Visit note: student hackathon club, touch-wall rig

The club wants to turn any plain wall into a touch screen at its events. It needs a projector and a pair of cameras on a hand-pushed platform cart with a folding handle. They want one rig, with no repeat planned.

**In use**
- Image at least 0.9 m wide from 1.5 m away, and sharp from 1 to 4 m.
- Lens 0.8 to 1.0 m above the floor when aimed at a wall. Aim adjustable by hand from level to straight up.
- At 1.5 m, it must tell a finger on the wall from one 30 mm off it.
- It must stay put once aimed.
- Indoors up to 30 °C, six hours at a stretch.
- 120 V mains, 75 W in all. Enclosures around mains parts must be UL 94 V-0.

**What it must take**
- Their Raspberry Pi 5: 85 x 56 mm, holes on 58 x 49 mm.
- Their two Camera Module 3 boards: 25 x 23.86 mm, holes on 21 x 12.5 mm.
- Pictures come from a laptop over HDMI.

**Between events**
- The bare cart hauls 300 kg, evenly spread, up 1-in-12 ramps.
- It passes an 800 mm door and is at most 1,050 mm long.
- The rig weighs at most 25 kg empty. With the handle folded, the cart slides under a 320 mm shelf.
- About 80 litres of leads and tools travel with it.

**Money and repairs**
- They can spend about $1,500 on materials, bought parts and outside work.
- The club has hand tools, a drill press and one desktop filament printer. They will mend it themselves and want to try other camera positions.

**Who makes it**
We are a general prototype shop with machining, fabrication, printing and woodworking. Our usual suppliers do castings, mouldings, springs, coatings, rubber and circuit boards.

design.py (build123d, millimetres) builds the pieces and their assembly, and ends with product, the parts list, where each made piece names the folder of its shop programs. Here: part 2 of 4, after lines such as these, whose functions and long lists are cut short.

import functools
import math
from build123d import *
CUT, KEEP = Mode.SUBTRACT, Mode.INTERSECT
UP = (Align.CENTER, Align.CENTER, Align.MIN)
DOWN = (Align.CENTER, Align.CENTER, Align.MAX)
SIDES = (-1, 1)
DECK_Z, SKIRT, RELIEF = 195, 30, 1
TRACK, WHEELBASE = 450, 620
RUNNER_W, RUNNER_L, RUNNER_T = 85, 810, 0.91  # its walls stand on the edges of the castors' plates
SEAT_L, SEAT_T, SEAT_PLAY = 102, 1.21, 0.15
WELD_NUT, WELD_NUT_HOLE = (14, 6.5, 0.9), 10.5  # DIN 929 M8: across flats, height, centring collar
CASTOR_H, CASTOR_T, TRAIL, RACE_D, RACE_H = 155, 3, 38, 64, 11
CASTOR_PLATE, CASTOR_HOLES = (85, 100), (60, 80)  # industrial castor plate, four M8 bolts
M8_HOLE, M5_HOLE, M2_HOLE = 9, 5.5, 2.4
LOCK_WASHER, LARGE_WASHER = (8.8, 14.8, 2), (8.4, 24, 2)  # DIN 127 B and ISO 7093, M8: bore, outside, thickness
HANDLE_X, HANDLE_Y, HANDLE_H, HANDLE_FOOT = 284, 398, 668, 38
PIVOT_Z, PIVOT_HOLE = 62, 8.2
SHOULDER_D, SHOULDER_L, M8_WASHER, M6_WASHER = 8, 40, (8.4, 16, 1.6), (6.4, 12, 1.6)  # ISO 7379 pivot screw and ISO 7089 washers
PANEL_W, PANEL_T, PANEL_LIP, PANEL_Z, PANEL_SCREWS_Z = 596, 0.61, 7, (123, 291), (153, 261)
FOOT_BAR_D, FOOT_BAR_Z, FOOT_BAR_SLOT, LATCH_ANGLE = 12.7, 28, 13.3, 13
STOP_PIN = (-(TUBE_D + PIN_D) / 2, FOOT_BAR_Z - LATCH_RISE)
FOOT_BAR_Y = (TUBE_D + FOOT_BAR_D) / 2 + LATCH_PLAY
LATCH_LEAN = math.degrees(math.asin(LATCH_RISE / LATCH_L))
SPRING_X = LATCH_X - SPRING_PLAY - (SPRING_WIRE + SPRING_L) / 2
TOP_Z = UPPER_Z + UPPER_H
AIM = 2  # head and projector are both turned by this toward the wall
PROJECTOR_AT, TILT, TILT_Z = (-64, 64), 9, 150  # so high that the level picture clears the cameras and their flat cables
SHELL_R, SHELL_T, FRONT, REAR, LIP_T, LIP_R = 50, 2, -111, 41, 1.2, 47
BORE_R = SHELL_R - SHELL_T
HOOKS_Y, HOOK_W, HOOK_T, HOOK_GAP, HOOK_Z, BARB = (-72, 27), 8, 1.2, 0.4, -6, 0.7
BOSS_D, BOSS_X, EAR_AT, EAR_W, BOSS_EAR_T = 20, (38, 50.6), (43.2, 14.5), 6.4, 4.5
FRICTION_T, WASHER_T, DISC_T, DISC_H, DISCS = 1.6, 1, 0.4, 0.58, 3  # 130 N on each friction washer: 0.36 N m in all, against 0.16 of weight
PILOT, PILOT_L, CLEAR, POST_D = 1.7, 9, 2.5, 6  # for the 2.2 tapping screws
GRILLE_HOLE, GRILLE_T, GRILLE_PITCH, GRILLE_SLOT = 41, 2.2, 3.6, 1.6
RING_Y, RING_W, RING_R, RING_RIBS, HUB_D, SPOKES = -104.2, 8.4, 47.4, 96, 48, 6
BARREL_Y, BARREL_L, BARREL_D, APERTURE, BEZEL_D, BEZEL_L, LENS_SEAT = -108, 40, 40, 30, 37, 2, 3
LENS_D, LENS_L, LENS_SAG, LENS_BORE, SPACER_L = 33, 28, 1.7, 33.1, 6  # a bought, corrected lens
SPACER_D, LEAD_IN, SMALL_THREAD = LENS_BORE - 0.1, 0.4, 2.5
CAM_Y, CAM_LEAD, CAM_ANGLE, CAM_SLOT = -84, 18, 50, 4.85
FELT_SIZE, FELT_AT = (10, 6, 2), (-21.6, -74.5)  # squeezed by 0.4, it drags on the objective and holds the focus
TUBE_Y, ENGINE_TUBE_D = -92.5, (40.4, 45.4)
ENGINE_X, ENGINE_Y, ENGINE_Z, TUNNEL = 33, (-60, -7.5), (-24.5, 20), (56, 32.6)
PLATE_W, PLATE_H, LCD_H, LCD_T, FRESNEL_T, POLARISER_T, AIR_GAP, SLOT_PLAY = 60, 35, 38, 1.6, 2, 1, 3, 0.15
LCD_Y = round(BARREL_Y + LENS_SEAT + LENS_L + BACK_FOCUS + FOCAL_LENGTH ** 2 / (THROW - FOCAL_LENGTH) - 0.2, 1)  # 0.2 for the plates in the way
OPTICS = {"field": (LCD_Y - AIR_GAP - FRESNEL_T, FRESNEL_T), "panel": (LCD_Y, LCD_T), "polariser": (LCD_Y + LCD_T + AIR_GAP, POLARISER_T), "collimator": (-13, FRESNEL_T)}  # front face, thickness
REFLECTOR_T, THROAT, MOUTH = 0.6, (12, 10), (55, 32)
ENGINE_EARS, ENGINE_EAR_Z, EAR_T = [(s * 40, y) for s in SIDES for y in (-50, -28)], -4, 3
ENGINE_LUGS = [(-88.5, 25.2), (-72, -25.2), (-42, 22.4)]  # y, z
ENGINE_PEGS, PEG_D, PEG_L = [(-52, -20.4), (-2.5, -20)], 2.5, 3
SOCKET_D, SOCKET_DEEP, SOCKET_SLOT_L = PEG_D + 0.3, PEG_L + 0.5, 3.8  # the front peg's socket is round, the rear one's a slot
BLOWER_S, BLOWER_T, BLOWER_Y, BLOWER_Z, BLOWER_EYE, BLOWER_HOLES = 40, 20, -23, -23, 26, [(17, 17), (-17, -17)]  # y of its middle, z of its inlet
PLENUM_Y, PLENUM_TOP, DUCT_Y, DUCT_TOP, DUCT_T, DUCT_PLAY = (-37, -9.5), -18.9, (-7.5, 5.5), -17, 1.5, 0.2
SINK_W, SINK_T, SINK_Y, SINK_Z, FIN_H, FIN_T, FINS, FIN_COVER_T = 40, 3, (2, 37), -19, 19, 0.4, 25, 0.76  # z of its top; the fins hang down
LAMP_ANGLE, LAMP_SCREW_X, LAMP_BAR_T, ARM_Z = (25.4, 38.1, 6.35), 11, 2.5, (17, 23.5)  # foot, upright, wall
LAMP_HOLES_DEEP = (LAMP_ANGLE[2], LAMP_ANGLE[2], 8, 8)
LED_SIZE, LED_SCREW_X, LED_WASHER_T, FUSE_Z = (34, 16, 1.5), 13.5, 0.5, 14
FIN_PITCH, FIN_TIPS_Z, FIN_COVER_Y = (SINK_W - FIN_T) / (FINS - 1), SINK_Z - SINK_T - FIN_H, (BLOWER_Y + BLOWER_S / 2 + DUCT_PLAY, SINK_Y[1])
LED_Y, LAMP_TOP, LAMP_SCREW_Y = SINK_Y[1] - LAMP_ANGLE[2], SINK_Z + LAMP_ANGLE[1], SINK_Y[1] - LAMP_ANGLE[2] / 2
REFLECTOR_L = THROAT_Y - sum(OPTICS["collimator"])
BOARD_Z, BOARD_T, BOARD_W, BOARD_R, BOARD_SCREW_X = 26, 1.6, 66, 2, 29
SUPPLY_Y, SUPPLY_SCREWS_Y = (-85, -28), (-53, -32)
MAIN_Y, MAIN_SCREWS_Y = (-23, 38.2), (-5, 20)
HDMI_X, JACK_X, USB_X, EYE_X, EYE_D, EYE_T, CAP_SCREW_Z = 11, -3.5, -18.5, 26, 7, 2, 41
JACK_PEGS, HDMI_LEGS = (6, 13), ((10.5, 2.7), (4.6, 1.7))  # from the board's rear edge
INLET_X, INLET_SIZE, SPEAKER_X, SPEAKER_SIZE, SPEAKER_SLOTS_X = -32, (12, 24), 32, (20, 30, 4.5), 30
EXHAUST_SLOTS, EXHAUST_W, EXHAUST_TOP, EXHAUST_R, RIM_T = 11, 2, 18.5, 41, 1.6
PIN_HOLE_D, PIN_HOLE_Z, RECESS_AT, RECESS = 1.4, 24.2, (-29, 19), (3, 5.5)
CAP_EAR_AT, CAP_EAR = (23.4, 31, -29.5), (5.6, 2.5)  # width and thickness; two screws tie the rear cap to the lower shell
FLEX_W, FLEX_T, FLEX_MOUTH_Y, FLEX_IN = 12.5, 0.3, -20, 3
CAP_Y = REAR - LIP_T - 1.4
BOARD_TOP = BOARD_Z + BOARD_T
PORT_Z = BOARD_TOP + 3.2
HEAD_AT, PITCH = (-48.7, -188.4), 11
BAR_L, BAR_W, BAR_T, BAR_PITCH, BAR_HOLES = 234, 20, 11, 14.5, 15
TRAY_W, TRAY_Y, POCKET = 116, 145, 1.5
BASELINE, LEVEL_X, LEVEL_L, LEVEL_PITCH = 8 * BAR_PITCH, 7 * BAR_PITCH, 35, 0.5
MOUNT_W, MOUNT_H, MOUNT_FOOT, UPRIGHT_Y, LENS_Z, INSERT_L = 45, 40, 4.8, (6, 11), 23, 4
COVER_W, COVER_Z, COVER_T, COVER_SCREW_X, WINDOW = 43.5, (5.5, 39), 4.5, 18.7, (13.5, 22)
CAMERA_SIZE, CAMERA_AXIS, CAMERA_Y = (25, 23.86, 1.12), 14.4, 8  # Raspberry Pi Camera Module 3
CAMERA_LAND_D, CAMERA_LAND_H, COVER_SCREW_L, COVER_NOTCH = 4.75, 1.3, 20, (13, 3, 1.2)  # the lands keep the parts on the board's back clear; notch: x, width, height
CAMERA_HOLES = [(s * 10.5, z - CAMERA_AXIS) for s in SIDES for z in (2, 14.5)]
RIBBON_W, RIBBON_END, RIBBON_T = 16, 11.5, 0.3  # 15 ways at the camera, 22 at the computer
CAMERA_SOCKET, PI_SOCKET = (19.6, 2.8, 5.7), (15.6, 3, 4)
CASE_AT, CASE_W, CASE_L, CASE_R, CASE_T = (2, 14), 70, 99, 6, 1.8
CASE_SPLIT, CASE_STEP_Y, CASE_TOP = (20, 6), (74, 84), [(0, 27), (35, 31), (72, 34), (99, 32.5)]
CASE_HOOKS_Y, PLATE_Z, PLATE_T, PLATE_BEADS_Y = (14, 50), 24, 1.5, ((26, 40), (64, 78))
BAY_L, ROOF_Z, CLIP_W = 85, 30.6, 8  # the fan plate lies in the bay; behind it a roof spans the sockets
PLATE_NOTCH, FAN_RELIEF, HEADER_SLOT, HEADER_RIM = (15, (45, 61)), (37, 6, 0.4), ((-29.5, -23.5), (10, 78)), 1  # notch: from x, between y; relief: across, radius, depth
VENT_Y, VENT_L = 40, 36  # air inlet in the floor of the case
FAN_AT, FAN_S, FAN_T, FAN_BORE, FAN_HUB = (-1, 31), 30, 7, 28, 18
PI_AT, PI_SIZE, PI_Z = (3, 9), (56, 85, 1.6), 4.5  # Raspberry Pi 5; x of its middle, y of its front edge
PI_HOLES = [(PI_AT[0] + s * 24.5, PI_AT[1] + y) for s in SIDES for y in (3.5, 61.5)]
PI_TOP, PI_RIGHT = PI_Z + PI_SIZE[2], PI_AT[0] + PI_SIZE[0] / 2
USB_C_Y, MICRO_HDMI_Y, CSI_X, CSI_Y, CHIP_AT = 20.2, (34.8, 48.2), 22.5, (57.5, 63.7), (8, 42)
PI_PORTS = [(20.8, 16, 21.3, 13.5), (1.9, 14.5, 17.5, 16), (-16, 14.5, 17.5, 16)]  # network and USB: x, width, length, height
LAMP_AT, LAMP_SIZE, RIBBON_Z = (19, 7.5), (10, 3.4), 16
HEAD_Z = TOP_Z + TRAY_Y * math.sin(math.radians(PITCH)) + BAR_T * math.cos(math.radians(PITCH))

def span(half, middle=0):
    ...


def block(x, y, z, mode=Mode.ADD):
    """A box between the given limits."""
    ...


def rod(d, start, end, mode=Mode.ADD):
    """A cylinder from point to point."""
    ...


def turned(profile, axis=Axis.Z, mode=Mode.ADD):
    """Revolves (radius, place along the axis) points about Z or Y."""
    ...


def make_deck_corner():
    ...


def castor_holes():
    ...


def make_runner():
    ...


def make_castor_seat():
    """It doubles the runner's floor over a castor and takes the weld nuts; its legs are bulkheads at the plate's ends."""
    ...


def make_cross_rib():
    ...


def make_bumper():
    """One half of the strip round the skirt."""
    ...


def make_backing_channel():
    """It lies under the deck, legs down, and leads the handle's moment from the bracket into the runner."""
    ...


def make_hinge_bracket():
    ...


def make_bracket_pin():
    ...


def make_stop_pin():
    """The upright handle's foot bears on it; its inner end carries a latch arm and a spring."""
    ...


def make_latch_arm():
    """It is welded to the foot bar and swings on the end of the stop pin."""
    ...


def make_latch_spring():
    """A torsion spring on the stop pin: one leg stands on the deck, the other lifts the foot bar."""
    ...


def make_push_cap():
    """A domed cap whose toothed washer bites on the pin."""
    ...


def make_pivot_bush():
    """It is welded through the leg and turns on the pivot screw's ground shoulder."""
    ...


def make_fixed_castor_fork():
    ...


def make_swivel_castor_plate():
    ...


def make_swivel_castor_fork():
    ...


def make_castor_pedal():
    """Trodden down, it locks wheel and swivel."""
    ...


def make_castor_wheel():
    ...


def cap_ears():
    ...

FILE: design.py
def end_disc(face, inward):
    """The grille's and the rear cap's blank: a face inside the shell's lip, and a flange in the groove behind it."""
    y = lambda depth: face + inward * depth
    turned([(0, y(0.4)), (LIP_R - 0.2, y(0.4)), (LIP_R - 0.2, y(LIP_T + 0.2)), (BORE_R - 0.2, y(LIP_T + 0.2)), (BORE_R - 0.2, y(0.4 + GRILLE_T)), (0, y(0.4 + GRILLE_T))], Axis.Y)


def make_grille():
    with BuildPart() as grille:
        end_disc(FRONT, 1)
        with BuildSketch(Plane.XZ.offset(-FRONT)):
            with GridLocations(0, GRILLE_PITCH, 1, 23):
                Rectangle(2 * SHELL_R, GRILLE_SLOT)
            Circle(LIP_R - 3, mode=KEEP)
            Circle(GRILLE_HOLE / 2 + 2.5, mode=CUT)
        extrude(amount=-4, mode=CUT)
        with BuildSketch(Plane.XZ.offset(-FRONT - LIP_T - 0.2)):  # upright ribs tie the slats from behind
            with GridLocations(10, 0, 8, 1):
                Rectangle(1.2, 2 * SHELL_R)
            Circle(LIP_R - 1, mode=KEEP)
        extrude(amount=LIP_T - 0.2 - GRILLE_T)
        rod(GRILLE_HOLE, (0, FRONT, 0), (0, FRONT + 4, 0), CUT)
    return grille.part


def make_rear_cap():
    exhaust = (EXHAUST_SLOTS - 1) * GRILLE_PITCH + EXHAUST_W + 0.4, EXHAUST_TOP + 0.2 - FIN_TIPS_Z
    with BuildPart() as cap:
        end_disc(REAR, -1)
        with BuildSketch(Plane.XZ.offset(-CAP_Y)):  # a rim meets the fins, so that no warm air turns back
            with Locations((0, (EXHAUST_TOP + 0.2 + FIN_TIPS_Z) / 2)):
                Rectangle(exhaust[0] + 2 * RIM_T, exhaust[1] + 2 * RIM_T)
                Rectangle(*exhaust, mode=CUT)
            Circle(LIP_R - 0.7, mode=KEEP)
        extrude(amount=CAP_Y - SINK_Y[1] - DUCT_PLAY)
        with BuildSketch(Plane.XZ.offset(-CAP_Y)):  # the speaker's seat
            with Locations((SPEAKER_X, 0)):
                RectangleRounded(SPEAKER_SIZE[0] + 2.7, SPEAKER_SIZE[1] + 2.7, 5.35)
                RectangleRounded(SPEAKER_SIZE[0] + 0.3, SPEAKER_SIZE[1] + 0.3, 4.15, mode=CUT)
        extrude(amount=2.5)
        for x, y, z in cap_ears():
            block(span(CAP_EAR[0] / 2, x), (y, CAP_Y), (z, z + CAP_EAR[1]))
            rod(CAP_EAR[0], (x, y, z), (x, y, z + CAP_EAR[1]))
            rod(CLEAR, (x, y, z), (x, y, z + CAP_EAR[1]), CUT)
        with BuildSketch(Plane.XZ.offset(-CAP_Y - GRILLE_T)):
            with Locations(RECESS_AT):
                SlotOverall(RECESS[1], RECESS[0], rotation=90)
            with Locations((HDMI_X, PIN_HOLE_Z), (USB_X, PIN_HOLE_Z)):
                Circle(PIN_HOLE_D / 2)
        extrude(amount=GRILLE_T / 2, mode=CUT)
        with BuildSketch(Plane.XZ.offset(-CAP_Y)):
            for k in range(EXHAUST_SLOTS):
                x = (k - (EXHAUST_SLOTS - 1) / 2) * GRILLE_PITCH
                low = -math.sqrt(EXHAUST_R ** 2 - x ** 2)
                with Locations((x, (low + EXHAUST_TOP) / 2)):
                    SlotOverall(EXHAUST_TOP - low, EXHAUST_W, rotation=90)
            with Locations((SPEAKER_SLOTS_X, 0)):
                with GridLocations(GRILLE_PITCH, 0, 4, 1):
                    SlotOverall(22, GRILLE_SLOT, rotation=90)
            with Locations((HDMI_X, PORT_Z)):
                RectangleRounded(15.4, 6, 1)
            with Locations((USB_X, PORT_Z + 0.3)):
                RectangleRounded(13.6, 6.2, 0.6)
            with Locations((JACK_X, PORT_Z - 0.7)):
                Circle(3.5)
            with Locations((EYE_X, PORT_Z)):
                Circle(EYE_D / 2 + 0.1)
            with Locations((0, CAP_SCREW_Z)):
                Circle(CLEAR / 2)
            with Locations((INLET_X, 0)):
                Rectangle(INLET_SIZE[0] + 0.3, INLET_SIZE[1] + 0.3)
        extrude(amount=-4, mode=CUT)
    return cap.part


def make_remote_window():
    with BuildPart() as window:
        Cylinder(EYE_D / 2, EYE_T, align=UP)
    return window.part


# ---------------------------------------------------------------- Projector: objective, built along z from its front
def make_objective_barrel():
    with BuildPart() as barrel:
        turned([(BEZEL_D / 2, 0), (BARREL_D / 2, 0), (BARREL_D / 2, BARREL_L), (LENS_BORE / 2, BARREL_L), (LENS_BORE / 2, LENS_SEAT), (APERTURE / 2, LENS_SEAT), (APERTURE / 2, BEZEL_L)])
        rims = barrel.edges().filter_by(GeomType.CIRCLE)
        chamfer([*rims.group_by(Axis.Z)[-1], rims.group_by(Axis.Z)[0].sort_by(SortBy.RADIUS)[-1]], LEAD_IN)
        rod(SMALL_THREAD, (-BARREL_D, 0, CAM_Y - BARREL_Y), (BARREL_D, 0, CAM_Y - BARREL_Y), CUT)  # for the cam screws
    return barrel.part


def make_lens_spacer():
    """It is glued in behind the lens and holds it on its seat."""
    with BuildPart() as spacer:
        Cylinder(SPACER_D / 2, SPACER_L, align=UP)
        chamfer(spacer.edges().filter_by(GeomType.CIRCLE), LEAD_IN)
        Hole(APERTURE / 2)
    return spacer.part


def make_lens_cell():
    with BuildPart() as cell:
        Cylinder(LENS_D / 2, LENS_L, align=UP)
        chamfer(cell.edges().filter_by(GeomType.CIRCLE), LEAD_IN)
        Hole(APERTURE / 2 - 0.2)
    return cell.part


def make_lens_glass():
    r, rear = APERTURE / 2 - 0.2, LENS_L - LENS_SAG
    with BuildPart() as glass:
        with BuildSketch(Plane.XZ):
            with BuildLine():
                Line((r, 0), (r, rear))
                TangentArc((0, LENS_L), (r, rear), tangent=(1, 0))
                Line((0, LENS_L), (0, -LENS_SAG))
                TangentArc((0, -LENS_SAG), (r, 0), tangent=(1, 0))
            make_face()
        revolve(axis=Axis.Z)
    return glass.part


def make_focus_ring():
    with BuildPart() as ring:
        with BuildSketch():
            Circle(RING_R - 0.8)
            with PolarLocations(RING_R - 0.8, RING_RIBS):
                Rectangle(1.6, 1.5)
            Circle(RING_R - 2.4, mode=CUT)
            Circle(HUB_D / 2)
            with PolarLocations((RING_R + HUB_D / 2) / 2 - 2, SPOKES):
                Rectangle(RING_R - HUB_D / 2, 1.6)
            Circle(BARREL_D / 2 + 0.1, mode=CUT)
        extrude(amount=RING_W)
        rod(4, (0, BARREL_D / 2 - 1, RING_W / 2), (0, HUB_D / 2 + 1, RING_W / 2), CUT)  # insert for the set screw
        rod(5, (0, HUB_D, RING_W / 2), (0, RING_R - 4, RING_W / 2), CUT)  # way for its key
    return ring.part


# ---------------------------------------------------------------- Projector: light engine
def cam_slot():
    """One of the two helical slots that turn the objective's rotation into travel."""
    r, rise = BARREL_D / 2 + 1.5, CAM_LEAD * CAM_ANGLE / 360
    with BuildPart() as slot:
        with BuildLine() as path:
            Helix(CAM_LEAD, 2 * rise, r)
        with BuildSketch(Plane.XZ):
            with Locations((r, 0)):
                Rectangle(6, CAM_SLOT)
        sweep(path=path.line, is_frenet=True)
        for turn, z in ((0.3, 0), (2 * CAM_ANGLE - 0.3, 2 * rise)):
            c, s = math.cos(math.radians(turn)), math.sin(math.radians(turn))
            rod(CAM_SLOT + 0.05, ((r - 2.5) * c, (r - 2.5) * s, z), ((r + 2.5) * c, (r + 2.5) * s, z))
    return Pos(0, CAM_Y, 0) * Rot(-90, 0, 0) * Rot(0, 0, -CAM_ANGLE) * Pos(0, 0, -rise) * slot.part


def board_posts():
    return [(s * BOARD_SCREW_X, y) for s in SIDES for y in (*SUPPLY_SCREWS_Y, *MAIN_SCREWS_Y)]


def blower_screws():
    return [(x, BLOWER_Y + y) for x, y in BLOWER_HOLES]


@functools.cache
def engine_housing():
    """Both halves as one: the objective's tube, the box with its slots, the air's way, and the posts for all that it carries."""
    w, play, tunnel = PLATE_W / 2 + SLOT_PLAY, SLOT_PLAY, span(TUNNEL[0] / 2)
    duct, duct_floor = SINK_W / 2 + DUCT_PLAY, FIN_TIPS_Z - FIN_COVER_T - DUCT_PLAY
    with BuildPart() as housing:
        block(span(duct + DUCT_T), DUCT_Y, (duct_floor - DUCT_T, DUCT_TOP))  # a sleeve leads from the blower into the fins
        rod(2 * BORE_R - 0.6, (0, FRONT, 0), (0, REAR, 0), KEEP)
        block(span(ENGINE_X), ENGINE_Y, ENGINE_Z)
        rod(ENGINE_TUBE_D[1], (0, TUBE_Y, 0), (0, ENGINE_Y[0], 0))
        block((FELT_AT[0] - 1.6, 0), span(FELT_SIZE[1] / 2 + 1.4, FELT_AT[1]), span(FELT_SIZE[0] / 2 + 1.6))  # the wall behind the felt
        block(span(3), (-80, -76), (ENGINE_TUBE_D[0] / 2, BOARD_Z))  # rest for the supply board
        for y, z in ENGINE_LUGS:
            rod(POST_D, (-2.5, y, z), (8, y, z))
        for x, y in ENGINE_EARS:
            block((math.copysign(ENGINE_X - 1, x), x), span(3.5, y), (ENGINE_EAR_Z, ENGINE_EAR_Z + EAR_T))
            rod(7, (x, y, ENGINE_EAR_Z), (x, y, ENGINE_EAR_Z + EAR_T))
            rod(CLEAR, (x, y, ENGINE_EAR_Z), (x, y, ENGINE_EAR_Z + EAR_T), CUT)
        block(span(BOARD_SCREW_X), (LED_Y, SINK_Y[1]), (LAMP_TOP, LAMP_TOP + LAMP_BAR_T))  # the lamp hangs on this bar
        for s in SIDES:  # arms under the main board
            block(span(2, s * BOARD_SCREW_X), (ENGINE_Y[1] - 6, SINK_Y[1]), ARM_Z)
            rod(2.9, (s * LAMP_SCREW_X, LAMP_SCREW_Y, LAMP_TOP), (s * LAMP_SCREW_X, LAMP_SCREW_Y, LAMP_TOP + LAMP_BAR_T), CUT)
        for x, y in board_posts():
            rod(POST_D, (x, y, BOARD_Z - PILOT_L - 0.6), (x, y, BOARD_Z))
            rod(PILOT, (x, y, BOARD_Z - PILOT_L + 0.4), (x, y, BOARD_Z), CUT)
        rod(ENGINE_TUBE_D[0], (0, TUBE_Y, 0), (0, ENGINE_Y[0], 0), CUT)
        turned([(0, TUBE_Y), (ENGINE_TUBE_D[0] / 2 + 0.5, TUBE_Y), (0, TUBE_Y + ENGINE_TUBE_D[0] / 2 + 0.5)], Axis.Y, CUT)
        block(tunnel, (ENGINE_Y[0] + 2, ENGINE_Y[1]), span(TUNNEL[1] / 2), CUT)
        with BuildSketch(Plane.XZ.offset(-ENGINE_Y[0])):  # the light's way out
            Circle(ENGINE_TUBE_D[0] / 2)
            Rectangle(*TUNNEL, mode=KEEP)
        extrude(amount=-2, mode=CUT)
        for name, (y, t) in OPTICS.items():
            block(span(w), (y - play, y + t + play + REFLECTOR_T * (name == "collimator")), span((LCD_H if name == "panel" else PLATE_H) / 2 + play), CUT)
        block(tunnel, (sum(OPTICS["field"]), OPTICS["polariser"][0]), (PLENUM_TOP, ENGINE_Z[1]), CUT)  # air over both faces of the panel
        block(tunnel, PLENUM_Y, (BLOWER_Z, PLENUM_TOP), CUT)  # and on to the blower's eye
        block(span(duct), span(BLOWER_S / 2 + DUCT_PLAY, BLOWER_Y), (-BORE_R, BLOWER_Z), CUT)
        block(span(duct), (BLOWER_Y, DUCT_Y[1]), (duct_floor, BLOWER_Z), CUT)
        block(span(duct), (SINK_Y[0] - DUCT_PLAY, DUCT_Y[1]), (BLOWER_Z, SINK_Z + DUCT_PLAY), CUT)
        for x, y in blower_screws():
            rod(PILOT, (x, y, BLOWER_Z), (x, y, BLOWER_Z + 5.2), CUT)
        block((FELT_AT[0], 0), span(FELT_SIZE[1] / 2 + play, FELT_AT[1]), span(FELT_SIZE[0] / 2 + play), CUT)  # the felt's pocket
        for turn in (0, 180):
            add(Rot(0, turn, 0) * cam_slot(), mode=CUT)
    return housing.part


def engine_half(keep, screw_hole):
    add(engine_housing())
    split(bisect_by=Plane.YZ, keep=keep)
    for y, z in ENGINE_LUGS:
        rod(screw_hole, (-2.5, y, z), (8, y, z), CUT)


def make_engine_left():
    front_peg, rear_peg = ENGINE_PEGS
    with BuildPart() as half:
        engine_half(Keep.BOTTOM, CLEAR)
        with BuildSketch(Plane.YZ):
            with Locations(front_peg):  # it lines up the tube's halves and their cam slots
                Circle(SOCKET_D / 2)
            with Locations(rear_peg):  # it only keeps the halves from turning
                SlotOverall(SOCKET_SLOT_L, SOCKET_D)
        extrude(amount=-SOCKET_DEEP, mode=CUT)
    return half.part


def make_engine_right():
    with BuildPart() as half:
        engine_half(Keep.TOP, PILOT)
        for y, z in ENGINE_PEGS:
            rod(PEG_D, (-PEG_L, y, z), (0, y, z))
        chamfer(half.edges().group_by(Axis.X)[0], LEAD_IN)
    return half.part


def make_focus_felt():
    with BuildPart() as felt:
        Box(*FELT_SIZE, align=UP)
    return felt.part


def make_heat_sink():
    """Skived; drawn on its base, the fins up."""
    with BuildPart() as sink:
        Box(SINK_W, SINK_Y[1] - SINK_Y[0], SINK_T, align=UP)
        with GridLocations(FIN_PITCH, 0, FINS, 1):
            Box(FIN_T, SINK_Y[1] - SINK_Y[0], SINK_T + FIN_H, align=UP)
    return sink.part


def lamp_holes():
    """Mouth and direction of each tapped hole: two for the LED, two in the top edge."""
    _, high, wall = LAMP_ANGLE
    return [((s * LED_SCREW_X, wall, -SINK_Z), (0, -1, 0)) for s in SIDES] + [((s * LAMP_SCREW_X, wall / 2, high), (0, 0, -1)) for s in SIDES]


def make_lamp_angle():
    """It carries the LED and leads its heat into the sink; its origin lies on the outer corner."""
    foot, high, wall = LAMP_ANGLE
    with BuildPart() as angle:
        block(span(SINK_W / 2), (0, foot), (0, wall))
        block(span(SINK_W / 2), (0, wall), (0, high))
        for (mouth, into), deep in zip(lamp_holes(), LAMP_HOLES_DEEP):
            rod(SMALL_THREAD, mouth, Vector(mouth) + Vector(into) * deep, CUT)
    return angle.part


def fin_cover_outline():
    with BuildSketch() as outline:
        RectangleRounded(SINK_W, FIN_COVER_Y[1] - FIN_COVER_Y[0], 1)
    return outline.sketch


def make_fin_cover():
    """It closes the fins' tips, from the blower to the rear cap."""
    with BuildPart() as cover:
        extrude(fin_cover_outline(), FIN_COVER_T)
    return cover.part


def make_led():
    with BuildPart() as led:
        Box(*LED_SIZE, align=UP)
        Box(THROAT[0] - 2.5, THROAT[1] - 2.5, LED_SIZE[2] + 0.8, align=UP)
        with GridLocations(2 * LED_SCREW_X, 0, 2, 1):
            Hole(1.4)
    return led.part


def make_thermal_fuse():
    with BuildPart() as fuse:
        Box(15, 6, 3, align=UP)
        fillet(fuse.edges().filter_by(Axis.X), 1)
    return fuse.part


def make_reflector():
    """A mirror funnel, built along z from its throat."""
    flange = REFLECTOR_L - REFLECTOR_T
    with BuildPart() as reflector:
        block(span(PLATE_W / 2), span(PLATE_H / 2), (flange, REFLECTOR_L))
        for inset, top, mode in ((0, flange, Mode.ADD), (1, REFLECTOR_L, CUT)):
            for size, z in ((THROAT, 0), (MOUTH, top)):
                with BuildSketch(Plane.XY.offset(z)):
                    Rectangle(size[0] - inset, size[1] - inset)
            loft(mode=mode)
    return reflector.part


def make_plate(high, t):
    with BuildPart() as plate:
        Box(PLATE_W, high, t, align=UP)
    return plate.part


def ribbon(line, radius, t, width, plane):
    with BuildSketch(plane) as section:
        with BuildLine():
            FilletPolyline(*line, radius=radius)
        trace(line_width=t)
    extrude(section.sketch, width / 2, both=True)


def make_panel_flex():
    y, under, front, top = LCD_Y + LCD_T / 2, BOARD_Z - 1.5, MAIN_Y[0] - 2, BOARD_TOP + 1
    with BuildPart() as flex:
        ribbon([(y, LCD_H / 2), (y, under), (front, under), (front, top), (FLEX_MOUTH_Y + FLEX_IN, top)], 1.2, FLEX_T, FLEX_W, Plane.YZ)
    return flex.part


def make_blower_housing():
    """Built along z from its back to its eye; the outlet is toward -y."""
    with BuildPart() as housing:
        with BuildSketch():
            RectangleRounded(BLOWER_S, BLOWER_S, 3)
        extrude(amount=BLOWER_T)
        with BuildSketch(Plane.XY.offset(1.2)):
            Circle(18)
            with Locations((3, -12)):
                Rectangle(28, 18)
        extrude(amount=BLOWER_T - 2.4, mode=CUT)
        rod(BLOWER_EYE, (0, 0, 2), (0, 0, BLOWER_T), CUT)
        rod(3, (0, 0, 0), (0, 0, BLOWER_T - 6))
        for x, y in BLOWER_HOLES:
            rod(CLEAR, (x, y, 0), (x, y, BLOWER_T), CUT)
            rod(5, (x, y, 0), (x, y, BLOWER_T - 2), CUT)
    return housing.part


def make_blower_wheel():
    with BuildPart() as wheel:
        turned([(1.6, 1.4), (16.5, 1.4), (16.5, 2.4), (9, 2.4), (8, BLOWER_T - 4), (0, BLOWER_T - 4), (0, BLOWER_T - 5.8), (1.6, BLOWER_T - 5.8)])
        with BuildSketch(Plane.XY.offset(2.4)):
            with PolarLocations(14.2, 19):
                Rectangle(4.4, 0.7, rotation=25)
        extrude(amount=BLOWER_T - 4.4)
    return wheel.part


def make_speaker():
    """Its face lies on z = 0, its magnet under it."""
    wide, high, deep = SPEAKER_SIZE
    with BuildPart() as speaker:
        with BuildSketch():
            RectangleRounded(wide, high, 4)
        extrude(amount=-3)
        with BuildSketch():
            RectangleRounded(wide - 3, high - 3, 4)
        extrude(amount=-0.8, mode=CUT)
        rod(13, (0, 0, -deep), (0, 0, -3))
    return speaker.part


def make_mains_inlet():
    """IEC 60320 C8, built outward along z from the panel's face."""
    w, h = INLET_SIZE
    with BuildPart() as inlet:
        block(span(w / 2), span(h / 2), (-15, 0))
        block(span(w / 2 + 1.5), span(h / 2 + 1.5), (0, 1.2))
        block(span(3), span(h / 2 + 0.65), (-GRILLE_T - 1.5, -GRILLE_T - 0.1))  # snap barbs
        with GridLocations(0, 8.6, 1, 2):
            with Locations((0, 0, -12)):
                Cylinder(4.4, 14, align=UP, mode=CUT)
                Cylinder(1.18, 10, align=UP)
            block(span(0.3), span(1.4), (-19, -15))
    return inlet.part


def make_supply_board():
    with BuildPart() as board:
        block(span(BOARD_W / 2), SUPPLY_Y, (0, BOARD_T))
        with Locations(*[(s * BOARD_SCREW_X, y) for s in SIDES for y in SUPPLY_SCREWS_Y]):
            Hole(CLEAR / 2)
    return board.part


def make_supply_transformer():
    with BuildPart() as transformer:
        block((-6, 14), (-83, -64), (BOARD_T, BOARD_T + 15))
        fillet(transformer.edges().filter_by(Axis.Y).group_by(Axis.Z)[-1], 2)
        block((-8, 16), (-77, -70), (BOARD_T, BOARD_T + 11))
    return transformer.part


def make_supply_capacitor(d, high):
    with BuildPart() as capacitor:
        Cylinder(d / 2, high, align=UP)
        fillet(capacitor.edges().filter_by(GeomType.CIRCLE), 0.6)
    return capacitor.part


def make_wire_socket(ways):
    """A keyed socket of 2 mm pitch with its plug in it."""
    with BuildPart() as socket:
        block(span(ways + 1), span(2.25), (0, 5))
        block(span(ways + 0.6), span(1.7), (5, 6))
        block(span(0.6), (1.7, 2.25), (5, 6))
    return socket.part


def make_mains_socket():
    """A locking two-way socket of 3.96 mm pitch with its plug in it; the wires come from -x."""
    with BuildPart() as socket:
        block((5, 16), span(4), (0, 8.5))
        block((0, 5), span(3.8), (0.6, 7.4))
    return socket.part


def main_board_holes():
    return [(s * BOARD_SCREW_X, y) for s in SIDES for y in MAIN_SCREWS_Y]


def make_main_board():
    with BuildPart() as board:
        with BuildSketch():
            with Locations((0, sum(MAIN_Y) / 2)):
                RectangleRounded(BOARD_W, MAIN_Y[1] - MAIN_Y[0], BOARD_R)
            with Locations(*main_board_holes()):
                Circle(CLEAR / 2, mode=CUT)
            with Locations(*[(JACK_X, MAIN_Y[1] - back) for back in JACK_PEGS]):
                Circle(0.85, mode=CUT)
            for back, long in HDMI_LEGS:
                with Locations(*[(HDMI_X + s * 7.25, MAIN_Y[1] - back) for s in SIDES]):
                    SlotOverall(long, 0.9, rotation=90, mode=CUT)
        extrude(amount=BOARD_T)
    return board.part


def make_port(wide, deep, high, mouth):
    """A board socket that opens toward +y; its origin is under the middle of its mouth."""
    with BuildPart() as port:
        block(span(wide / 2), (-deep, 0), (0, high))
        block(span(mouth[0] / 2), (-mouth[1], 0), span(mouth[2] / 2, high / 2), CUT)
    return port.part


def make_audio_jack():
    with BuildPart() as jack:
        block(span(3), (-17, -2.5), (0, 5))
        rod(4.8, (0, -2.5, 2.5), (0, 0, 2.5))
        rod(3.6, (0, -14.5, 2.5), (0, 0, 2.5), CUT)
    return jack.part


# ---------------------------------------------------------------- Leads' ends, built along z from the socket's mouth
def make_plug(shell, grip, cord):
    """shell: width, height, length inside and outside the socket; grip: width, height, length."""
    with BuildPart() as plug:
        with BuildSketch(Plane.XY.offset(-shell[2])):
            RectangleRounded(shell[0], shell[1], shell[1] * 0.3)
        extrude(amount=shell[2] + shell[3])
        with BuildSketch(Plane.XY.offset(shell[3])):
            RectangleRounded(grip[0], grip[1], grip[1] * 0.35)
        extrude(amount=grip[2] * 0.6)
        for size, z in ((grip[:2], 0.6), ((cord + 2.5, cord + 2), 1)):
            with BuildSketch(Plane.XY.offset(shell[3] + grip[2] * z)):
                RectangleRounded(*size, size[1] * 0.35)
        loft()
    return plug.part


HDMI_PLUG = (13.9, 4.45, 7, 3.2), (20, 11, 34), 6  # HDMI type A
CORD_OUT = (17, 0, 10)  # where the mains lead leaves its connector
USB_C_PLUG = (8.25, 2.4, 6, 0.6), (12, 6.4, 22), 3.5  # USB type C


def make_mains_connector():
    """IEC 60320 C7, angled so that it clears the cradle's base at every tilt."""
    with BuildPart() as connector:
        with BuildSketch(Plane.XY.offset(1.2)):
            RectangleRounded(11, 21, 3)
        extrude(amount=14)
        fillet(connector.edges().group_by(Axis.Z)[-1], 1.5)
        rod(6.5, (0, 0, CORD_OUT[2]), CORD_OUT)
        with GridLocations(0, 8.6, 1, 2):
            with Locations((0, 0, -11.5)):
                Cylinder(4.2, 13, align=UP)
                Cylinder(1.2, 10, align=UP, mode=CUT)
    return connector.part


def make_wall_plug(wide, long, high):
    """It lies flat, its lead toward -y and its NEMA 1-15 blades toward +y."""
    with BuildPart() as plug:
        with BuildSketch():
            with Locations((0, long / 2)):
                RectangleRounded(wide, long, wide / 7)
        extrude(amount=high)
        fillet(plug.edges().group_by(Axis.Z)[-1], 2)
        rod(7, (0, -8, high / 2), (0, 0, high / 2))
        for s in SIDES:
            block(span(0.76, s * 6.35), (long, long + 16.7), span(3.17, high / 2))
    return plug.part


# ---------------------------------------------------------------- Camera head
def mount_screws_x():
    return [s * BASELINE / 2 + t * BAR_PITCH for s in SIDES for t in SIDES]


def make_stereo_bar():
    with BuildPart() as bar:
        with BuildSketch():
            Rectangle(BAR_L, BAR_W)
            Rectangle(TRAY_W, TRAY_Y, align=(Align.CENTER, Align.MIN))
            with GridLocations(BAR_PITCH, 0, BAR_HOLES, 1):  # a row of holes for other baselines
                Circle(1.15, mode=CUT)
            with Locations((CASE_AT[0], CASE_AT[1] + VENT_Y)):  # air for the case
                RectangleRounded(VENT_L, VENT_L + 4, 4, mode=CUT)
        extrude(amount=-BAR_T)
        with BuildSketch():
            with Locations((CASE_AT[0], CASE_AT[1] + CASE_L / 2)):
                RectangleRounded(CASE_W + 0.8, CASE_L + 0.8, CASE_R + 0.4)
        extrude(amount=-POCKET, mode=CUT)
        for x in mount_screws_x():
            rod(3.4, (x, 0, -BAR_T), (x, 0, 0), CUT)
            rod(6.2, (x, 0, -BAR_T), (x, 0, 2.4 - BAR_T), CUT)
        for s in SIDES:
            rod(3.5, (s * LEVEL_X, 0, -BAR_T), (s * LEVEL_X, 0, 0), CUT)
            rod(4, (s * LEVEL_X, 0, -BAR_T), (s * LEVEL_X, 0, INSERT_L - BAR_T), CUT)  # heat-set insert
    return bar.part


def make_camera_mount():
    w, h, _ = CAMERA_SIZE
    with BuildPart() as mount:
        block(span(MOUNT_W / 2), (-BAR_W / 2, UPRIGHT_Y[1]), (0, MOUNT_FOOT))
        block(span(MOUNT_W / 2), UPRIGHT_Y, (0, MOUNT_H))
        block(span(w / 2 + 0.3), (UPRIGHT_Y[0], CAMERA_Y + CAMERA_LAND_H), span(h / 2 + 0.3, LENS_Z - CAMERA_AXIS + h / 2), CUT)
        for x, z in CAMERA_HOLES:
            rod(CAMERA_LAND_D, (x, CAMERA_Y, LENS_Z + z), (x, UPRIGHT_Y[1], LENS_Z + z))
        block(span(10.2), UPRIGHT_Y, (LENS_Z + 3.2, MOUNT_H - 2.4), CUT)  # the socket and its cable
        for x, z in (*CAMERA_HOLES, (-COVER_SCREW_X, 0), (COVER_SCREW_X, 0)):
            rod(M2_HOLE, (x, UPRIGHT_Y[0], LENS_Z + z), (x, UPRIGHT_Y[1], LENS_Z + z), CUT)
        for s in SIDES:
            rod(4, (s * BAR_PITCH, 0, 0), (s * BAR_PITCH, 0, INSERT_L), CUT)  # heat-set insert
    return mount.part


def make_camera_cover():
    w, h, _ = CAMERA_SIZE
    front = UPRIGHT_Y[0] - COVER_T
    with BuildPart() as cover:
        block(span(COVER_W / 2), (front, UPRIGHT_Y[0]), COVER_Z)
        fillet(cover.edges().filter_by(Axis.Y), 1.5)
        chamfer(cover.faces().sort_by(Axis.Y)[0].edges(), 0.6)
        block(span(w / 2 + 0.6), (UPRIGHT_Y[0] - 1.2, UPRIGHT_Y[0]), span(h / 2 + 0.6, LENS_Z - CAMERA_AXIS + h / 2), CUT)
        with BuildSketch(Plane.XZ.offset(-front)):
            with Locations((0, LENS_Z + 7.5 - WINDOW[1] / 2)):
                Rectangle(*WINDOW)
            with Locations(*[(s * COVER_SCREW_X, LENS_Z - 5) for s in SIDES]):
                SlotCenterToCenter(10, M2_HOLE, rotation=90)
            with Locations(*[(s * COVER_NOTCH[0], COVER_Z[0]) for s in SIDES]):
                Rectangle(COVER_NOTCH[1], 2 * COVER_NOTCH[2])
        extrude(amount=-COVER_T, mode=CUT)
    return cover.part


def make_camera_board():
    """The camera's origin lies on its optical axis, at the board's back."""
    w, h, t = CAMERA_SIZE
    with BuildPart() as board:
        with BuildSketch(Plane.XZ):
            with Locations((0, h / 2 - CAMERA_AXIS)):
                RectangleRounded(w, h, 2)
            with Locations(*CAMERA_HOLES):
                Circle(1.1, mode=CUT)
        extrude(amount=t)
    return board.part


def make_ribbon_socket(size, cable, deep):
    """A flat cable's socket with its locking clip; its origin lies in the middle of its mouth, which opens upward."""
    with BuildPart() as socket:
        Box(*size, align=DOWN)
        Box(cable + 0.1, RIBBON_T - 0.02, deep, align=DOWN, mode=CUT)
    return socket.part


def make_camera_lens():
    t = CAMERA_SIZE[2]
    with BuildPart() as lens:
        block(span(5.4), (-t - 4.4, -t), span(5.4))
        block(span(4.4), (-t - 2, -t), (-13.5, 0))
        turned([(0, -t), (4.4, -t), (4.4, -t - 5.4), (2.9, -t - 5.6), (2.9, -t - 7), (1.6, -t - 7), (1.2, -t - 6.4), (0, -t - 6.4)], Axis.Y)
    return lens.part


def ribbon_loft(rows):
    """A flat cable through rows of (point, heading, the way across it, width)."""
    sections = []
    for point, heading, across, wide in rows:
        way = Vector(heading).normalized()
        with BuildSketch(Plane(point, Vector(across) - way * Vector(across).dot(way), way)) as section:
            Rectangle(wide, RIBBON_T)
        sections.append(section.sketch)
    loft(sections)


def blend(values, share):
    """What lies that share of the way through evenly spaced values."""
    place = share * (len(values) - 1)
    k = min(int(place), len(values) - 2)
    return values[k] + (values[k + 1] - values[k]) * (place - k)


def ribbon_run(points, first, last, across, widths, count=24):
    """Rows along a smooth curve; the way across and the width pass evenly through the given ones."""
    with BuildLine(mode=Mode.PRIVATE) as path:
        Spline(*points, tangents=(first, last))
    curve, ways, shares = path.edge(), [Vector(a) for a in across], [k / count for k in range(count + 1)]
    ribbon_loft([(curve @ f, curve % f, blend(ways, f), blend(widths, f)) for f in shares])


def ribbon_start(side):
    """The end that is latched in a camera; gives the point where it leaves the socket."""
    x, y, z = side * BASELINE / 2, CAMERA_Y + CAMERA_SOCKET[1] / 2, LENS_Z + CAMERA_SIZE[1] - CAMERA_AXIS
    block(span(RIBBON_W / 2, x), span(RIBBON_T / 2, y), (z - 4, z + 0.3))
    return Vector(x, y, z + 0.3)


def ribbon_end(y, top):
    """The end that is latched in the computer."""
    x, y = CASE_AT[0] + CSI_X, CASE_AT[1] + y
    block(span(RIBBON_END / 2, x), span(RIBBON_T / 2, y), (PI_TOP + 1 - POCKET, top))
    return Vector(x, y, top)


def make_right_ribbon():
    with BuildPart() as cable:
        start, end = ribbon_start(1), ribbon_end(CSI_Y[0], PI_TOP + PI_SOCKET[2])
        points = [start, start + (0, 2.6, 4.2), (58, 15.5, 47), (58, 25, 66), (57, 33, 74), (52, 42, 68), (34, 63, 43), end + (0.5, -0.5, 17), end + (0, 0, 8), end]
        ribbon_run(points, (0, 0, 1), (0, 0, -1), [(1, 0, 0)] * 2, [RIBBON_W] * 3 + [RIBBON_END] * 2, 40)
    return cable.part


def make_left_ribbon():
    z, wall = RIBBON_Z - POCKET, CASE_AT[0] - CASE_W / 2 - 2
    with BuildPart() as cable:
        start, end = ribbon_start(-1), ribbon_end(CSI_Y[1], z)
        y = end.Y - RIBBON_T / 2 + RIBBON_END / 2
        block((wall, end.X + RIBBON_END / 2), span(RIBBON_END / 2, y), span(RIBBON_T / 2, z))  # across the board, folded at its end
        points = [start, start + (0, 2.6, 4.2), (-58, 16, 43), (-58, 25, 47), (-58, 36, 40), (-59, 50, 22), (-58, 66, 14), (-49, 80, 14), (wall, y, z)]
        across = [(1, 0, 0)] * 5 + [(1, -0.5, 0), (0.3, -1, 0), (0, -1, 0)]
        ribbon_run(points, (0, 0, 1), (1, 0, 0), across, [RIBBON_W] * 2 + [RIBBON_END] * 3, 40)
    return cable.part


def case_outline(inset, long=CASE_L):
    with BuildSketch() as outline:
        with Locations((0, long / 2)):
            RectangleRounded(CASE_W - 2 * inset, long - 2 * inset, CASE_R - inset)
    return outline.sketch


def case_split():
    """The side view of all that lies under the joint between base and frame."""
    (high, low), (a, b) = CASE_SPLIT, CASE_STEP_Y
    with BuildSketch(Plane.YZ) as side:
        with BuildLine():
            Polyline((b, low), (CASE_L + 1, low), (CASE_L + 1, -1), (-1, -1), (-1, high), (a, high))
            Bezier((a, high), (b - 2, high), (a + 2, low), (b, low))
        make_face()
    return side.sketch

def make_case_base():
    inner = CASE_W / 2 - CASE_T
    with BuildPart() as base:
        extrude(case_outline(0), CASE_SPLIT[0] + 1)
        chamfer(base.edges().group_by(Axis.Z)[0], 0.8)
        extrude(Pos(0, 0, CASE_T) * case_outline(CASE_T), CASE_SPLIT[0], mode=CUT)
        extrude(case_split(), CASE_W, both=True, mode=KEEP)
        with Locations(*[(x, y, PI_Z) for x, y in PI_HOLES]):
            Cylinder(3.1, PI_Z - 1, align=DOWN)
            Cylinder(1.75, INSERT_L, align=DOWN, mode=CUT)  # heat-set insert
            Cylinder(1.4, PI_Z, align=DOWN, mode=CUT)
        with BuildSketch(Plane.YZ.offset(inner)):  # power and video
            with Locations((USB_C_Y, PI_TOP + 1.6)):
                RectangleRounded(13, 7.4, 2.4)
            with Locations(*[(y, PI_TOP + 1.6) for y in MICRO_HDMI_Y]):
                RectangleRounded(12, 7.5, 2)  # room for a type D plug's moulding
        extrude(amount=CASE_T, mode=CUT)
        block(span(9, PI_AT[0]), (0, PI_AT[1] + 1), (0, PI_Z + 0.3), CUT)  # a finger reaches the memory card from below
        with BuildSketch(Plane.XZ):
            with Locations(LAMP_AT):
                SlotOverall(LAMP_SIZE[0] + 0.2, LAMP_SIZE[1] + 0.2)
        extrude(amount=-CASE_T, mode=CUT)
        block((-CASE_W / 2, -inner), span(RIBBON_END / 2 + 1, CSI_Y[1] + RIBBON_END / 2), (RIBBON_Z - 1.2, CASE_SPLIT[0]), CUT)  # the left cable's way
        for s in SIDES:
            for y in CASE_HOOKS_Y:
                block((s * inner, s * (inner + BARB + 0.2)), span(HOOK_W / 2 + 0.3, y), (12.3, 15.3), CUT)
        with Locations((0, VENT_Y, 0)):
            with GridLocations(5, 0, 7, 1):
                Box(1.6, VENT_L, CASE_T, align=UP, mode=CUT)
    return base.part


def make_case_frame():
    inner, bead_z = CASE_W / 2 - CASE_T, PLATE_Z + PLATE_T + 0.45
    # A hook thickens toward its root; its barb's back slopes at 45 degrees, so that the frame pulls off by hand
    hook = [(-1.65, PLATE_Z - 1), (-1, 12.5), (-0.15, 12.5), (BARB, 14), (BARB, 14.2), (-0.15, 14.35 + BARB), (-0.15, PLATE_Z - 1)]
    with BuildPart() as frame:
        loft([Pos(0, 0, z) * case_outline(inset) for z, inset in ((0, 0), (CASE_SPLIT[0] + 3, 0), (36, 1))], ruled=True)
        with BuildSketch(Plane.YZ):  # the top rises toward the sockets
            with BuildLine():
                Spline(*CASE_TOP)
                Polyline(CASE_TOP[-1], (CASE_L, 0), (0, 0), CASE_TOP[0])
            make_face()
        extrude(amount=CASE_W, both=True, mode=KEEP)
        extrude(case_outline(CASE_T), PLATE_Z - 1.2, mode=CUT)
        extrude(case_outline(CASE_T + 2.2, BAY_L), PLATE_Z, mode=CUT)  # ledge under the fan plate
        extrude(Pos(0, 0, PLATE_Z) * case_outline(CASE_T + 0.6, BAY_L), 20, mode=CUT)
        block(span(inner - 2.2), (BAY_L - 0.6, CASE_L - CASE_T - 1), (0, ROOF_Z), CUT)
        extrude(case_split(), CASE_W, both=True, mode=CUT)
        for x, wide, _, high in PI_PORTS:
            block(span(wide / 2 + 0.3, x), (CASE_L - CASE_T - 1, CASE_L), (0, PI_TOP + high + 0.3), CUT)
        for (right, right_w, *_), (left, left_w, *_) in zip(PI_PORTS, PI_PORTS[1:]):  # ribs behind the posts between the sockets
            block((left + left_w / 2 + 0.3, right - right_w / 2 - 0.3), (CASE_L - 7, CASE_L - CASE_T), (PI_TOP + 0.4, ROOF_Z))
        for s in SIDES:
            for y in CASE_HOOKS_Y:
                with BuildSketch(Plane.XZ.offset(-y)):
                    with BuildLine():
                        Polyline(*[(s * (inner + x), z) for x, z in hook], close=True)
                    make_face()
                extrude(amount=HOOK_W / 2, both=True)
            for start, end in PLATE_BEADS_Y:  # the plate snaps 0.4 under these beads, whose flanks slope at 45 degrees
                with BuildSketch(Plane.XZ.offset(-end)):
                    with BuildLine():
                        Polyline((s * (inner + 0.4), bead_z - 1.6), (s * (inner - 1.2), bead_z), (s * (inner + 0.4), bead_z + 1.6), close=True)
                    make_face()
                extrude(amount=end - start)
    return frame.part


def make_fan_plate():
    with BuildPart() as plate:
        extrude(case_outline(CASE_T + 0.8, BAY_L), PLATE_T)
        with Locations(FAN_AT):
            Hole(FAN_BORE / 2)
            block(span(FAN_S / 2 + 0.15), span(CLIP_W / 2), (0, PLATE_T), CUT)  # a window over each clip
            for s in SIDES:  # the fan lies between two ribs
                block(span(CLIP_W / 2), (s * (FAN_S / 2 + 0.15), s * (FAN_S / 2 + 1.35)), (-3, 0))
        clip = [(0.15, 0), (0.15, -FAN_T - 0.1), (-BARB, -FAN_T - 0.1), (-BARB, -FAN_T - 0.5), (0.15, -FAN_T - 2.1), (1.15, -FAN_T - 2.1), (1.15, 0)]
        for s in SIDES:  # and hangs in two clips with ramps
            with BuildSketch(Plane.XZ.offset(-FAN_AT[1])):
                with BuildLine():
                    Polyline(*[(FAN_AT[0] + s * (FAN_S / 2 + x), z) for x, z in clip], close=True)
                make_face()
            extrude(amount=CLIP_W / 2, both=True)
        with BuildSketch(Plane.XY.offset(PLATE_T)):
            with Locations(FAN_AT):
                RectangleRounded(FAN_RELIEF[0], FAN_RELIEF[0], FAN_RELIEF[1])
        extrude(amount=-FAN_RELIEF[2], mode=CUT)
        block(*[(a - HEADER_RIM, b + HEADER_RIM) for a, b in HEADER_SLOT], (PLATE_T, PLATE_T + HEADER_RIM))
        block(*HEADER_SLOT, (0, PLATE_T + HEADER_RIM), CUT)
        block((PLATE_NOTCH[0], CASE_W / 2), PLATE_NOTCH[1], (0, PLATE_T), CUT)  # open, so that the plate goes in round the latched cable
    return plate.part


def make_light_pipe():
    with BuildPart() as pipe:
        with BuildSketch(Plane.XZ):
            SlotOverall(*LAMP_SIZE)
        extrude(amount=-PI_AT[1] + 1)
        block(span(LAMP_SIZE[0] / 2 + 1), (CASE_T, CASE_T + 1), span(LAMP_SIZE[1] / 2))
    return pipe.part


def make_fan_frame():
    with BuildPart() as frame:
        with BuildSketch():
            RectangleRounded(FAN_S, FAN_S, 2.5)
            Circle(FAN_BORE / 2, mode=CUT)
            with GridLocations(24, 24, 2, 2):
                Circle(1.2, mode=CUT)
        extrude(amount=FAN_T)
        with BuildSketch():
            Circle(FAN_HUB / 2)
            with PolarLocations(11.4, 3):
                Rectangle(6, 2)
        extrude(amount=1.2)
        Cylinder(1, 4, align=UP)
    return frame.part


def make_fan_rotor():
    with BuildPart() as rotor:
        turned([(1.1, 1.4), (FAN_HUB / 2, 1.4), (FAN_HUB / 2, FAN_T - 0.8), (FAN_HUB / 2 - 0.6, FAN_T - 0.3), (0, FAN_T - 0.3), (0, 4.2), (1.1, 4.2)])
        with PolarLocations(10.6, 9):
            with Locations((0, 0, 4)):
                Box(5, 6, 0.5, rotation=(40, 0, 0))
    return rotor.part


def make_computer():
    """Raspberry Pi 5, in the case's coordinates."""
    w, l, t = PI_SIZE
    with BuildPart() as pi:
        with BuildSketch(Plane.XY.offset(PI_Z)):
            with Locations((PI_AT[0], PI_AT[1] + l / 2)):
                RectangleRounded(w, l, 3)
            with Locations(*PI_HOLES):
                Circle(1.35, mode=CUT)
        extrude(amount=t)
        block(span(8.5, CHIP_AT[0]), span(8.5, CHIP_AT[1]), (PI_TOP, PI_TOP + 2.4))
        block((-13, -3), (35, 50), (PI_TOP, PI_TOP + 1))  # memory
        block((-4, 8), (60, 72), (PI_TOP, PI_TOP + 1.2))  # input and output chip
        block((-24, -19), (16, 67), (PI_TOP, PI_TOP + 8.5))  # pin header
        block((-17, -11), (71, 74), (PI_TOP, PI_TOP + 4))  # fan socket
        block(span(6.5, PI_AT[0]), (PI_AT[1] + 1.5, PI_AT[1] + 13), (PI_Z - 1.5, PI_Z))
        block(span(5.55, PI_AT[0]), (PI_AT[1], PI_AT[1] + 12), (PI_Z - 1.2, PI_Z - 0.3), CUT)
    return pi.part


def make_computer_port(wide, deep, high, mouths):
    """A shielded socket at the computer's rear, open toward +y."""
    with BuildPart() as port:
        block(span(wide / 2), (-deep, 0), (0, high))
        for k in range(mouths):
            block(span(6), (-12, 0), span(high / mouths / 2 - 1.5, high / mouths * (k + 0.5)), CUT)
    return port.part


def make_chip_sink():
    with BuildPart() as sink:
        Box(17, 17, 1.5, align=UP)
        with GridLocations(4, 0, 5, 1):
            Box(1, 17, 5, align=UP)
    return sink.part


def make_memory_card():
    with BuildPart() as card:
        Box(11, 15, 0.8, align=(Align.CENTER, Align.MAX, Align.MIN))
    return card.part


# ---------------------------------------------------------------- Standard parts
PAN_HEADS = {2: (4, 1.6), 2.2: (4.2, 1.83), 2.5: (5, 2.1), 3: (5.6, 2.4), 5: (9.5, 3.7)}
HEXAGONS = {2: (4, 1.6), 5: (8, 3.5), 6: (10, 4), 8: (13, 5.3)}


def hexagon(flats, z, mode=Mode.ADD):
    with BuildSketch(Plane.XY.offset(z[0])) as outline:
        RegularPolygon(flats / 2, 6, major_radius=False)
    extrude(outline.sketch, z[1] - z[0], mode=mode)


def make_pan_screw(d, length, pointed=False):
    head, high = PAN_HEADS[d]
    tip = (0.1 * d, 0.8 * d) if pointed else (0.38 * d, 0.12 * d)
    with BuildPart() as screw:
        turned([(0, -length), (tip[0], -length), (d / 2, tip[1] - length), (d / 2, 0), (head / 2, 0), (head / 2, 0.45 * high), (head * 2 / 7, high), (0, high)])
        with Locations((0, 0, high)):
            for turn in (0, 90):
                Box(0.45 * head, 0.12 * head, high / 2, rotation=(0, 0, turn), align=DOWN, mode=CUT)
    return screw.part


def make_hex_bolt(d, length):
    with BuildPart() as bolt:
        turned([(0, -length), (d / 2 - 0.5, -length), (d / 2, 0.5 - length), (d / 2, 0), (0, 0)])
        hexagon(HEXAGONS[d][0], (0, HEXAGONS[d][1]))
    return bolt.part


def make_button_screw(length):
    with BuildPart() as screw:
        turned([(0, -length), (3.4, -length), (4, 0.6 - length), (4, 0), (7, 0), (7, 0.66), (6.35, 1.76), (4.9, 3.3), (2.9, 4.4), (0, 4.4)])
        hexagon(5, (1.8, 4.4), CUT)
    return screw.part


def make_shoulder_screw():
    """ISO 7379, 8 x 40, M6; the shoulder's end lies on z = 0."""
    r, top = SHOULDER_D / 2, SHOULDER_L + 5.5
    with BuildPart() as screw:
        turned([(0, -11), (2.4, -11), (3, -10.4), (3, -2.6), (2.3, -2.6), (2.3, 0), (r - 0.25, 0), (r, 0.25), (r, SHOULDER_L - 2), (r - 0.25, SHOULDER_L - 2), (r - 0.25, SHOULDER_L),
                (6.5, SHOULDER_L), (6.5, top - 0.5), (6, top), (0, top)])
        hexagon(4, (top - 3.3, top), CUT)
    return screw.part


def make_weld_nut():
    """Its collar lies under z = 0; the three projections are melted down."""
    flats, high, collar = WELD_NUT
    with BuildPart() as nut:
        hexagon(flats, (0, high - collar))
        rod(WELD_NUT_HOLE - 0.1, (0, 0, -collar), (0, 0, 0))
        Hole(4)
    return nut.part


def make_cam_screw():
    with BuildPart() as screw:
        turned([(0, -3), (0.95, -3), (1.25, -2.7), (1.25, 0), (2.25, 0), (2.25, 2.25), (2.05, 2.5), (0, 2.5)])
        hexagon(2, (1.2, 2.5), CUT)
    return screw.part


def make_set_screw():
    with BuildPart() as screw:
        turned([(0, -5), (1.15, -5), (1.5, -4.64), (1.5, 0), (0, 0)])
        hexagon(1.5, (-1.5, 0), CUT)
    return screw.part


def make_nut(d, high, with_insert=0):
    flats = HEXAGONS[d][0]
    with BuildPart() as nut:
        hexagon(flats, (0, high))
        if with_insert:
            turned([(0, high), (0.47 * flats, high), (0.4 * flats, with_insert), (0, with_insert)])
        Hole(d / 2)
    return nut.part


def make_ring(bore, outside, z):
    with BuildPart() as ring:
        turned([(bore / 2, z[0]), (outside / 2, z[0]), (outside / 2, z[1]), (bore / 2, z[1])])
    return ring.part


def make_lock_washer():
    """Drawn pressed flat."""
    bore, outside, t = LOCK_WASHER
    with BuildPart() as washer:
        add(make_ring(bore, outside, (0, t)))
        with Locations(Location((outside / 2, 0, t / 2), (30, 0, 0))):
            Box(outside / 2, 0.46, 4 * t, mode=CUT)
    return washer.part


def make_disc_spring():
    """DIN 2093 B 10, 0.7 high when free; drawn pressed about its middle."""
    with BuildPart() as disc:
        low, high = span(DISC_H / 2)
        turned([(5, low), (5, low + DISC_T), (2.6, high), (2.6, high - DISC_T)])
    return disc.part


# ---------------------------------------------------------------- Places
DECK = Pos(0, 0, DECK_Z)
HANDLE = Pos(0, HANDLE_Y, DECK_Z + PIVOT_Z)
FOOT_BAR = Pos(0, HANDLE_Y + FOOT_BAR_Y, DECK_Z + FOOT_BAR_Z)
CRADLE = Pos(*PROJECTOR_AT, TOP_Z + TILT_Z) * Rot(0, 0, AIM)
BARREL = CRADLE * Rot(-TILT, 0, 0)
HEAD = Pos(*HEAD_AT, HEAD_Z) * Rot(0, 0, AIM) * Rot(-PITCH, 0, 0)
CASE = HEAD * Pos(*CASE_AT, -POCKET)
TO_REAR, TO_FRONT, TO_FLOOR = Rot(-90, 0, 0), Rot(90, 0, 0), Rot(180, 0, 0)
TO_SIDE = {1: Rot(0, 90, 0), -1: Rot(0, -90, 0)}
HALF_TURN = {1: Rot(0, 0, 0), -1: Rot(0, 0, 180)}
BRACKETS = [DECK * Pos(s * HANDLE_X, HANDLE_Y, 0) for s in SIDES]
FIXED = [Pos(s * TRACK / 2, -WHEELBASE / 2, CASTOR_H) for s in SIDES]
SWIVELS = [Pos(s * TRACK / 2, WHEELBASE / 2, CASTOR_H) for s in SIDES]
CASTOR_BOLTS = [Pos(s * TRACK / 2 + x, y, CASTOR_H) for s in SIDES for x, y in castor_holes()]
STOP_PINS = DECK * Pos(0, HANDLE_Y, 0) * Pos(0, *STOP_PIN)
SPRINGS = [STOP_PINS * Pos(s * SPRING_X, 0, 0) for s in SIDES]
LATCH = STOP_PINS * Rot(LATCH_LEAN, 0, 0)
SEATS = [Pos(a * TRACK / 2, b * WHEELBASE / 2, CASTOR_H + RUNNER_T) for a in SIDES for b in SIDES]
WELD_NUTS = [p * Pos(a * CASTOR_HOLES[0] / 2, b * CASTOR_HOLES[1] / 2, SEAT_T) for p in SEATS for a in SIDES for b in SIDES]
PANEL_SCREWS = [HANDLE * Pos(s * HANDLE_X, 0, z) for s in SIDES for z in PANEL_SCREWS_Z]
MOUNTS = [HEAD * Pos(s * BASELINE / 2, 0, 0) for s in SIDES]
CAMERAS = [m * Pos(0, CAMERA_Y, LENS_Z) for m in MOUNTS]
CAMERA_SCREWS = [m * Pos(x, 0, LENS_Z + z) for m in MOUNTS for x, z in CAMERA_HOLES]
COVER_SCREWS = [m * Pos(s * COVER_SCREW_X, 0, LENS_Z) for m in MOUNTS for s in SIDES]
LEVELS = [HEAD * Pos(s * LEVEL_X, 0, 0) for s in SIDES]
OBJECTIVE = BARREL * Pos(0, BARREL_Y, 0) * TO_REAR
RING = BARREL * Pos(0, RING_Y, 0) * TO_REAR * Rot(0, 0, -120)  # its set screw can be turned under the slot
BLOWER = BARREL * Pos(0, BLOWER_Y, BLOWER_Z - BLOWER_T) * HALF_TURN[-1]
LAMP = BARREL * Pos(0, LED_Y, 0) * TO_FRONT
LED_SCREWS = [LAMP * Pos(s * LED_SCREW_X, 0, LED_SIZE[2]) for s in SIDES]
BOARDS, PARTS = BARREL * Pos(0, 0, BOARD_Z), BARREL * Pos(0, 0, BOARD_TOP)
INLET = BARREL * Pos(INLET_X, CAP_Y + GRILLE_T, 0) * TO_REAR
HDMI = BARREL * Pos(HDMI_X, MAIN_Y[1], PORT_Z) * TO_REAR
USB_C = CASE * Pos(PI_RIGHT + 1.3, USB_C_Y, PI_TOP + 1.6) * TO_SIDE[1] * Rot(0, 0, 90)
FAN, CARD = CASE * Pos(*FAN_AT, PLATE_Z - FAN_T), CASE * Pos(PI_AT[0], PI_AT[1] + 12, PI_Z - 1.15)
DISCS_X = BOSS_X[0] - 2 * WASHER_T
on_pivot = lambda x: [HANDLE * Pos(s * (HANDLE_X + x), 0, 0) * TO_SIDE[-s] for s in SIDES]  # z points inward
pivots = lambda x: [CRADLE * Pos(s * x, 0, 0) * TO_SIDE[-s] for s in SIDES]  # z points inward
ADAPTER, WALL_PLUG, VIDEO_END = Pos(235, 505, 0), Pos(170, 510, 0), Pos(-30, 505, 5.5) * TO_FRONT * Pos(0, 0, -37)


def point(place, x=0, y=0, z=0):
    return [round(v, 3) for v in (place * Pos(x, y, z)).position]


def way(place, x, y, z):
    return [round(v, 5) for v in (place * Pos(x, y, z)).position - place.position]


def copies(name, count):
    return [f"{name}-{k + 1}" for k in range(count)]


def lead(d, finish, *stretches):
    """A cable through points given as (body, place, points); it heads from each point's neighbour to the next."""
    stops = [(body, point(place, *p)) for body, place, points in stretches for p in points]
    unit = lambda k: (Vector(stops[k + 1][1]) - Vector(stops[k][1])).normalized()
    heading = lambda k: (unit(max(k - 1, 0)) + unit(min(k, len(stops) - 2))).normalized()
    return {"d": d, "finish": finish, "through": [[body, p, [round(v, 3) for v in heading(k)]] for k, (body, p) in enumerate(stops)]}


if __name__ == "__main__":
    corner, runner, rib, bumper, backing = make_deck_corner(), make_runner(), make_cross_rib(), make_bumper(), make_backing_channel()
    bracket, pin, arm, spring, wheel = make_hinge_bracket(), make_bracket_pin(), make_latch_arm(), make_latch_spring(), make_castor_wheel()
    fixed_fork, swivel_plate, swivel_fork = make_fixed_castor_fork(), make_swivel_castor_plate(), make_swivel_castor_fork()
    castor_bolt, weld_nut, bracket_bolt, pivot_bolt, m8_nut = make_hex_bolt(8, 16), make_weld_nut(), make_button_screw(20), make_shoulder_screw(), make_nut(8, 6.8, 9.2)
    seat, pedal, stop_pin, push_cap, bush, m6_nut = make_castor_seat(), make_castor_pedal(), make_stop_pin(), make_push_cap(), make_pivot_bush(), make_nut(6, 5.2, 7)
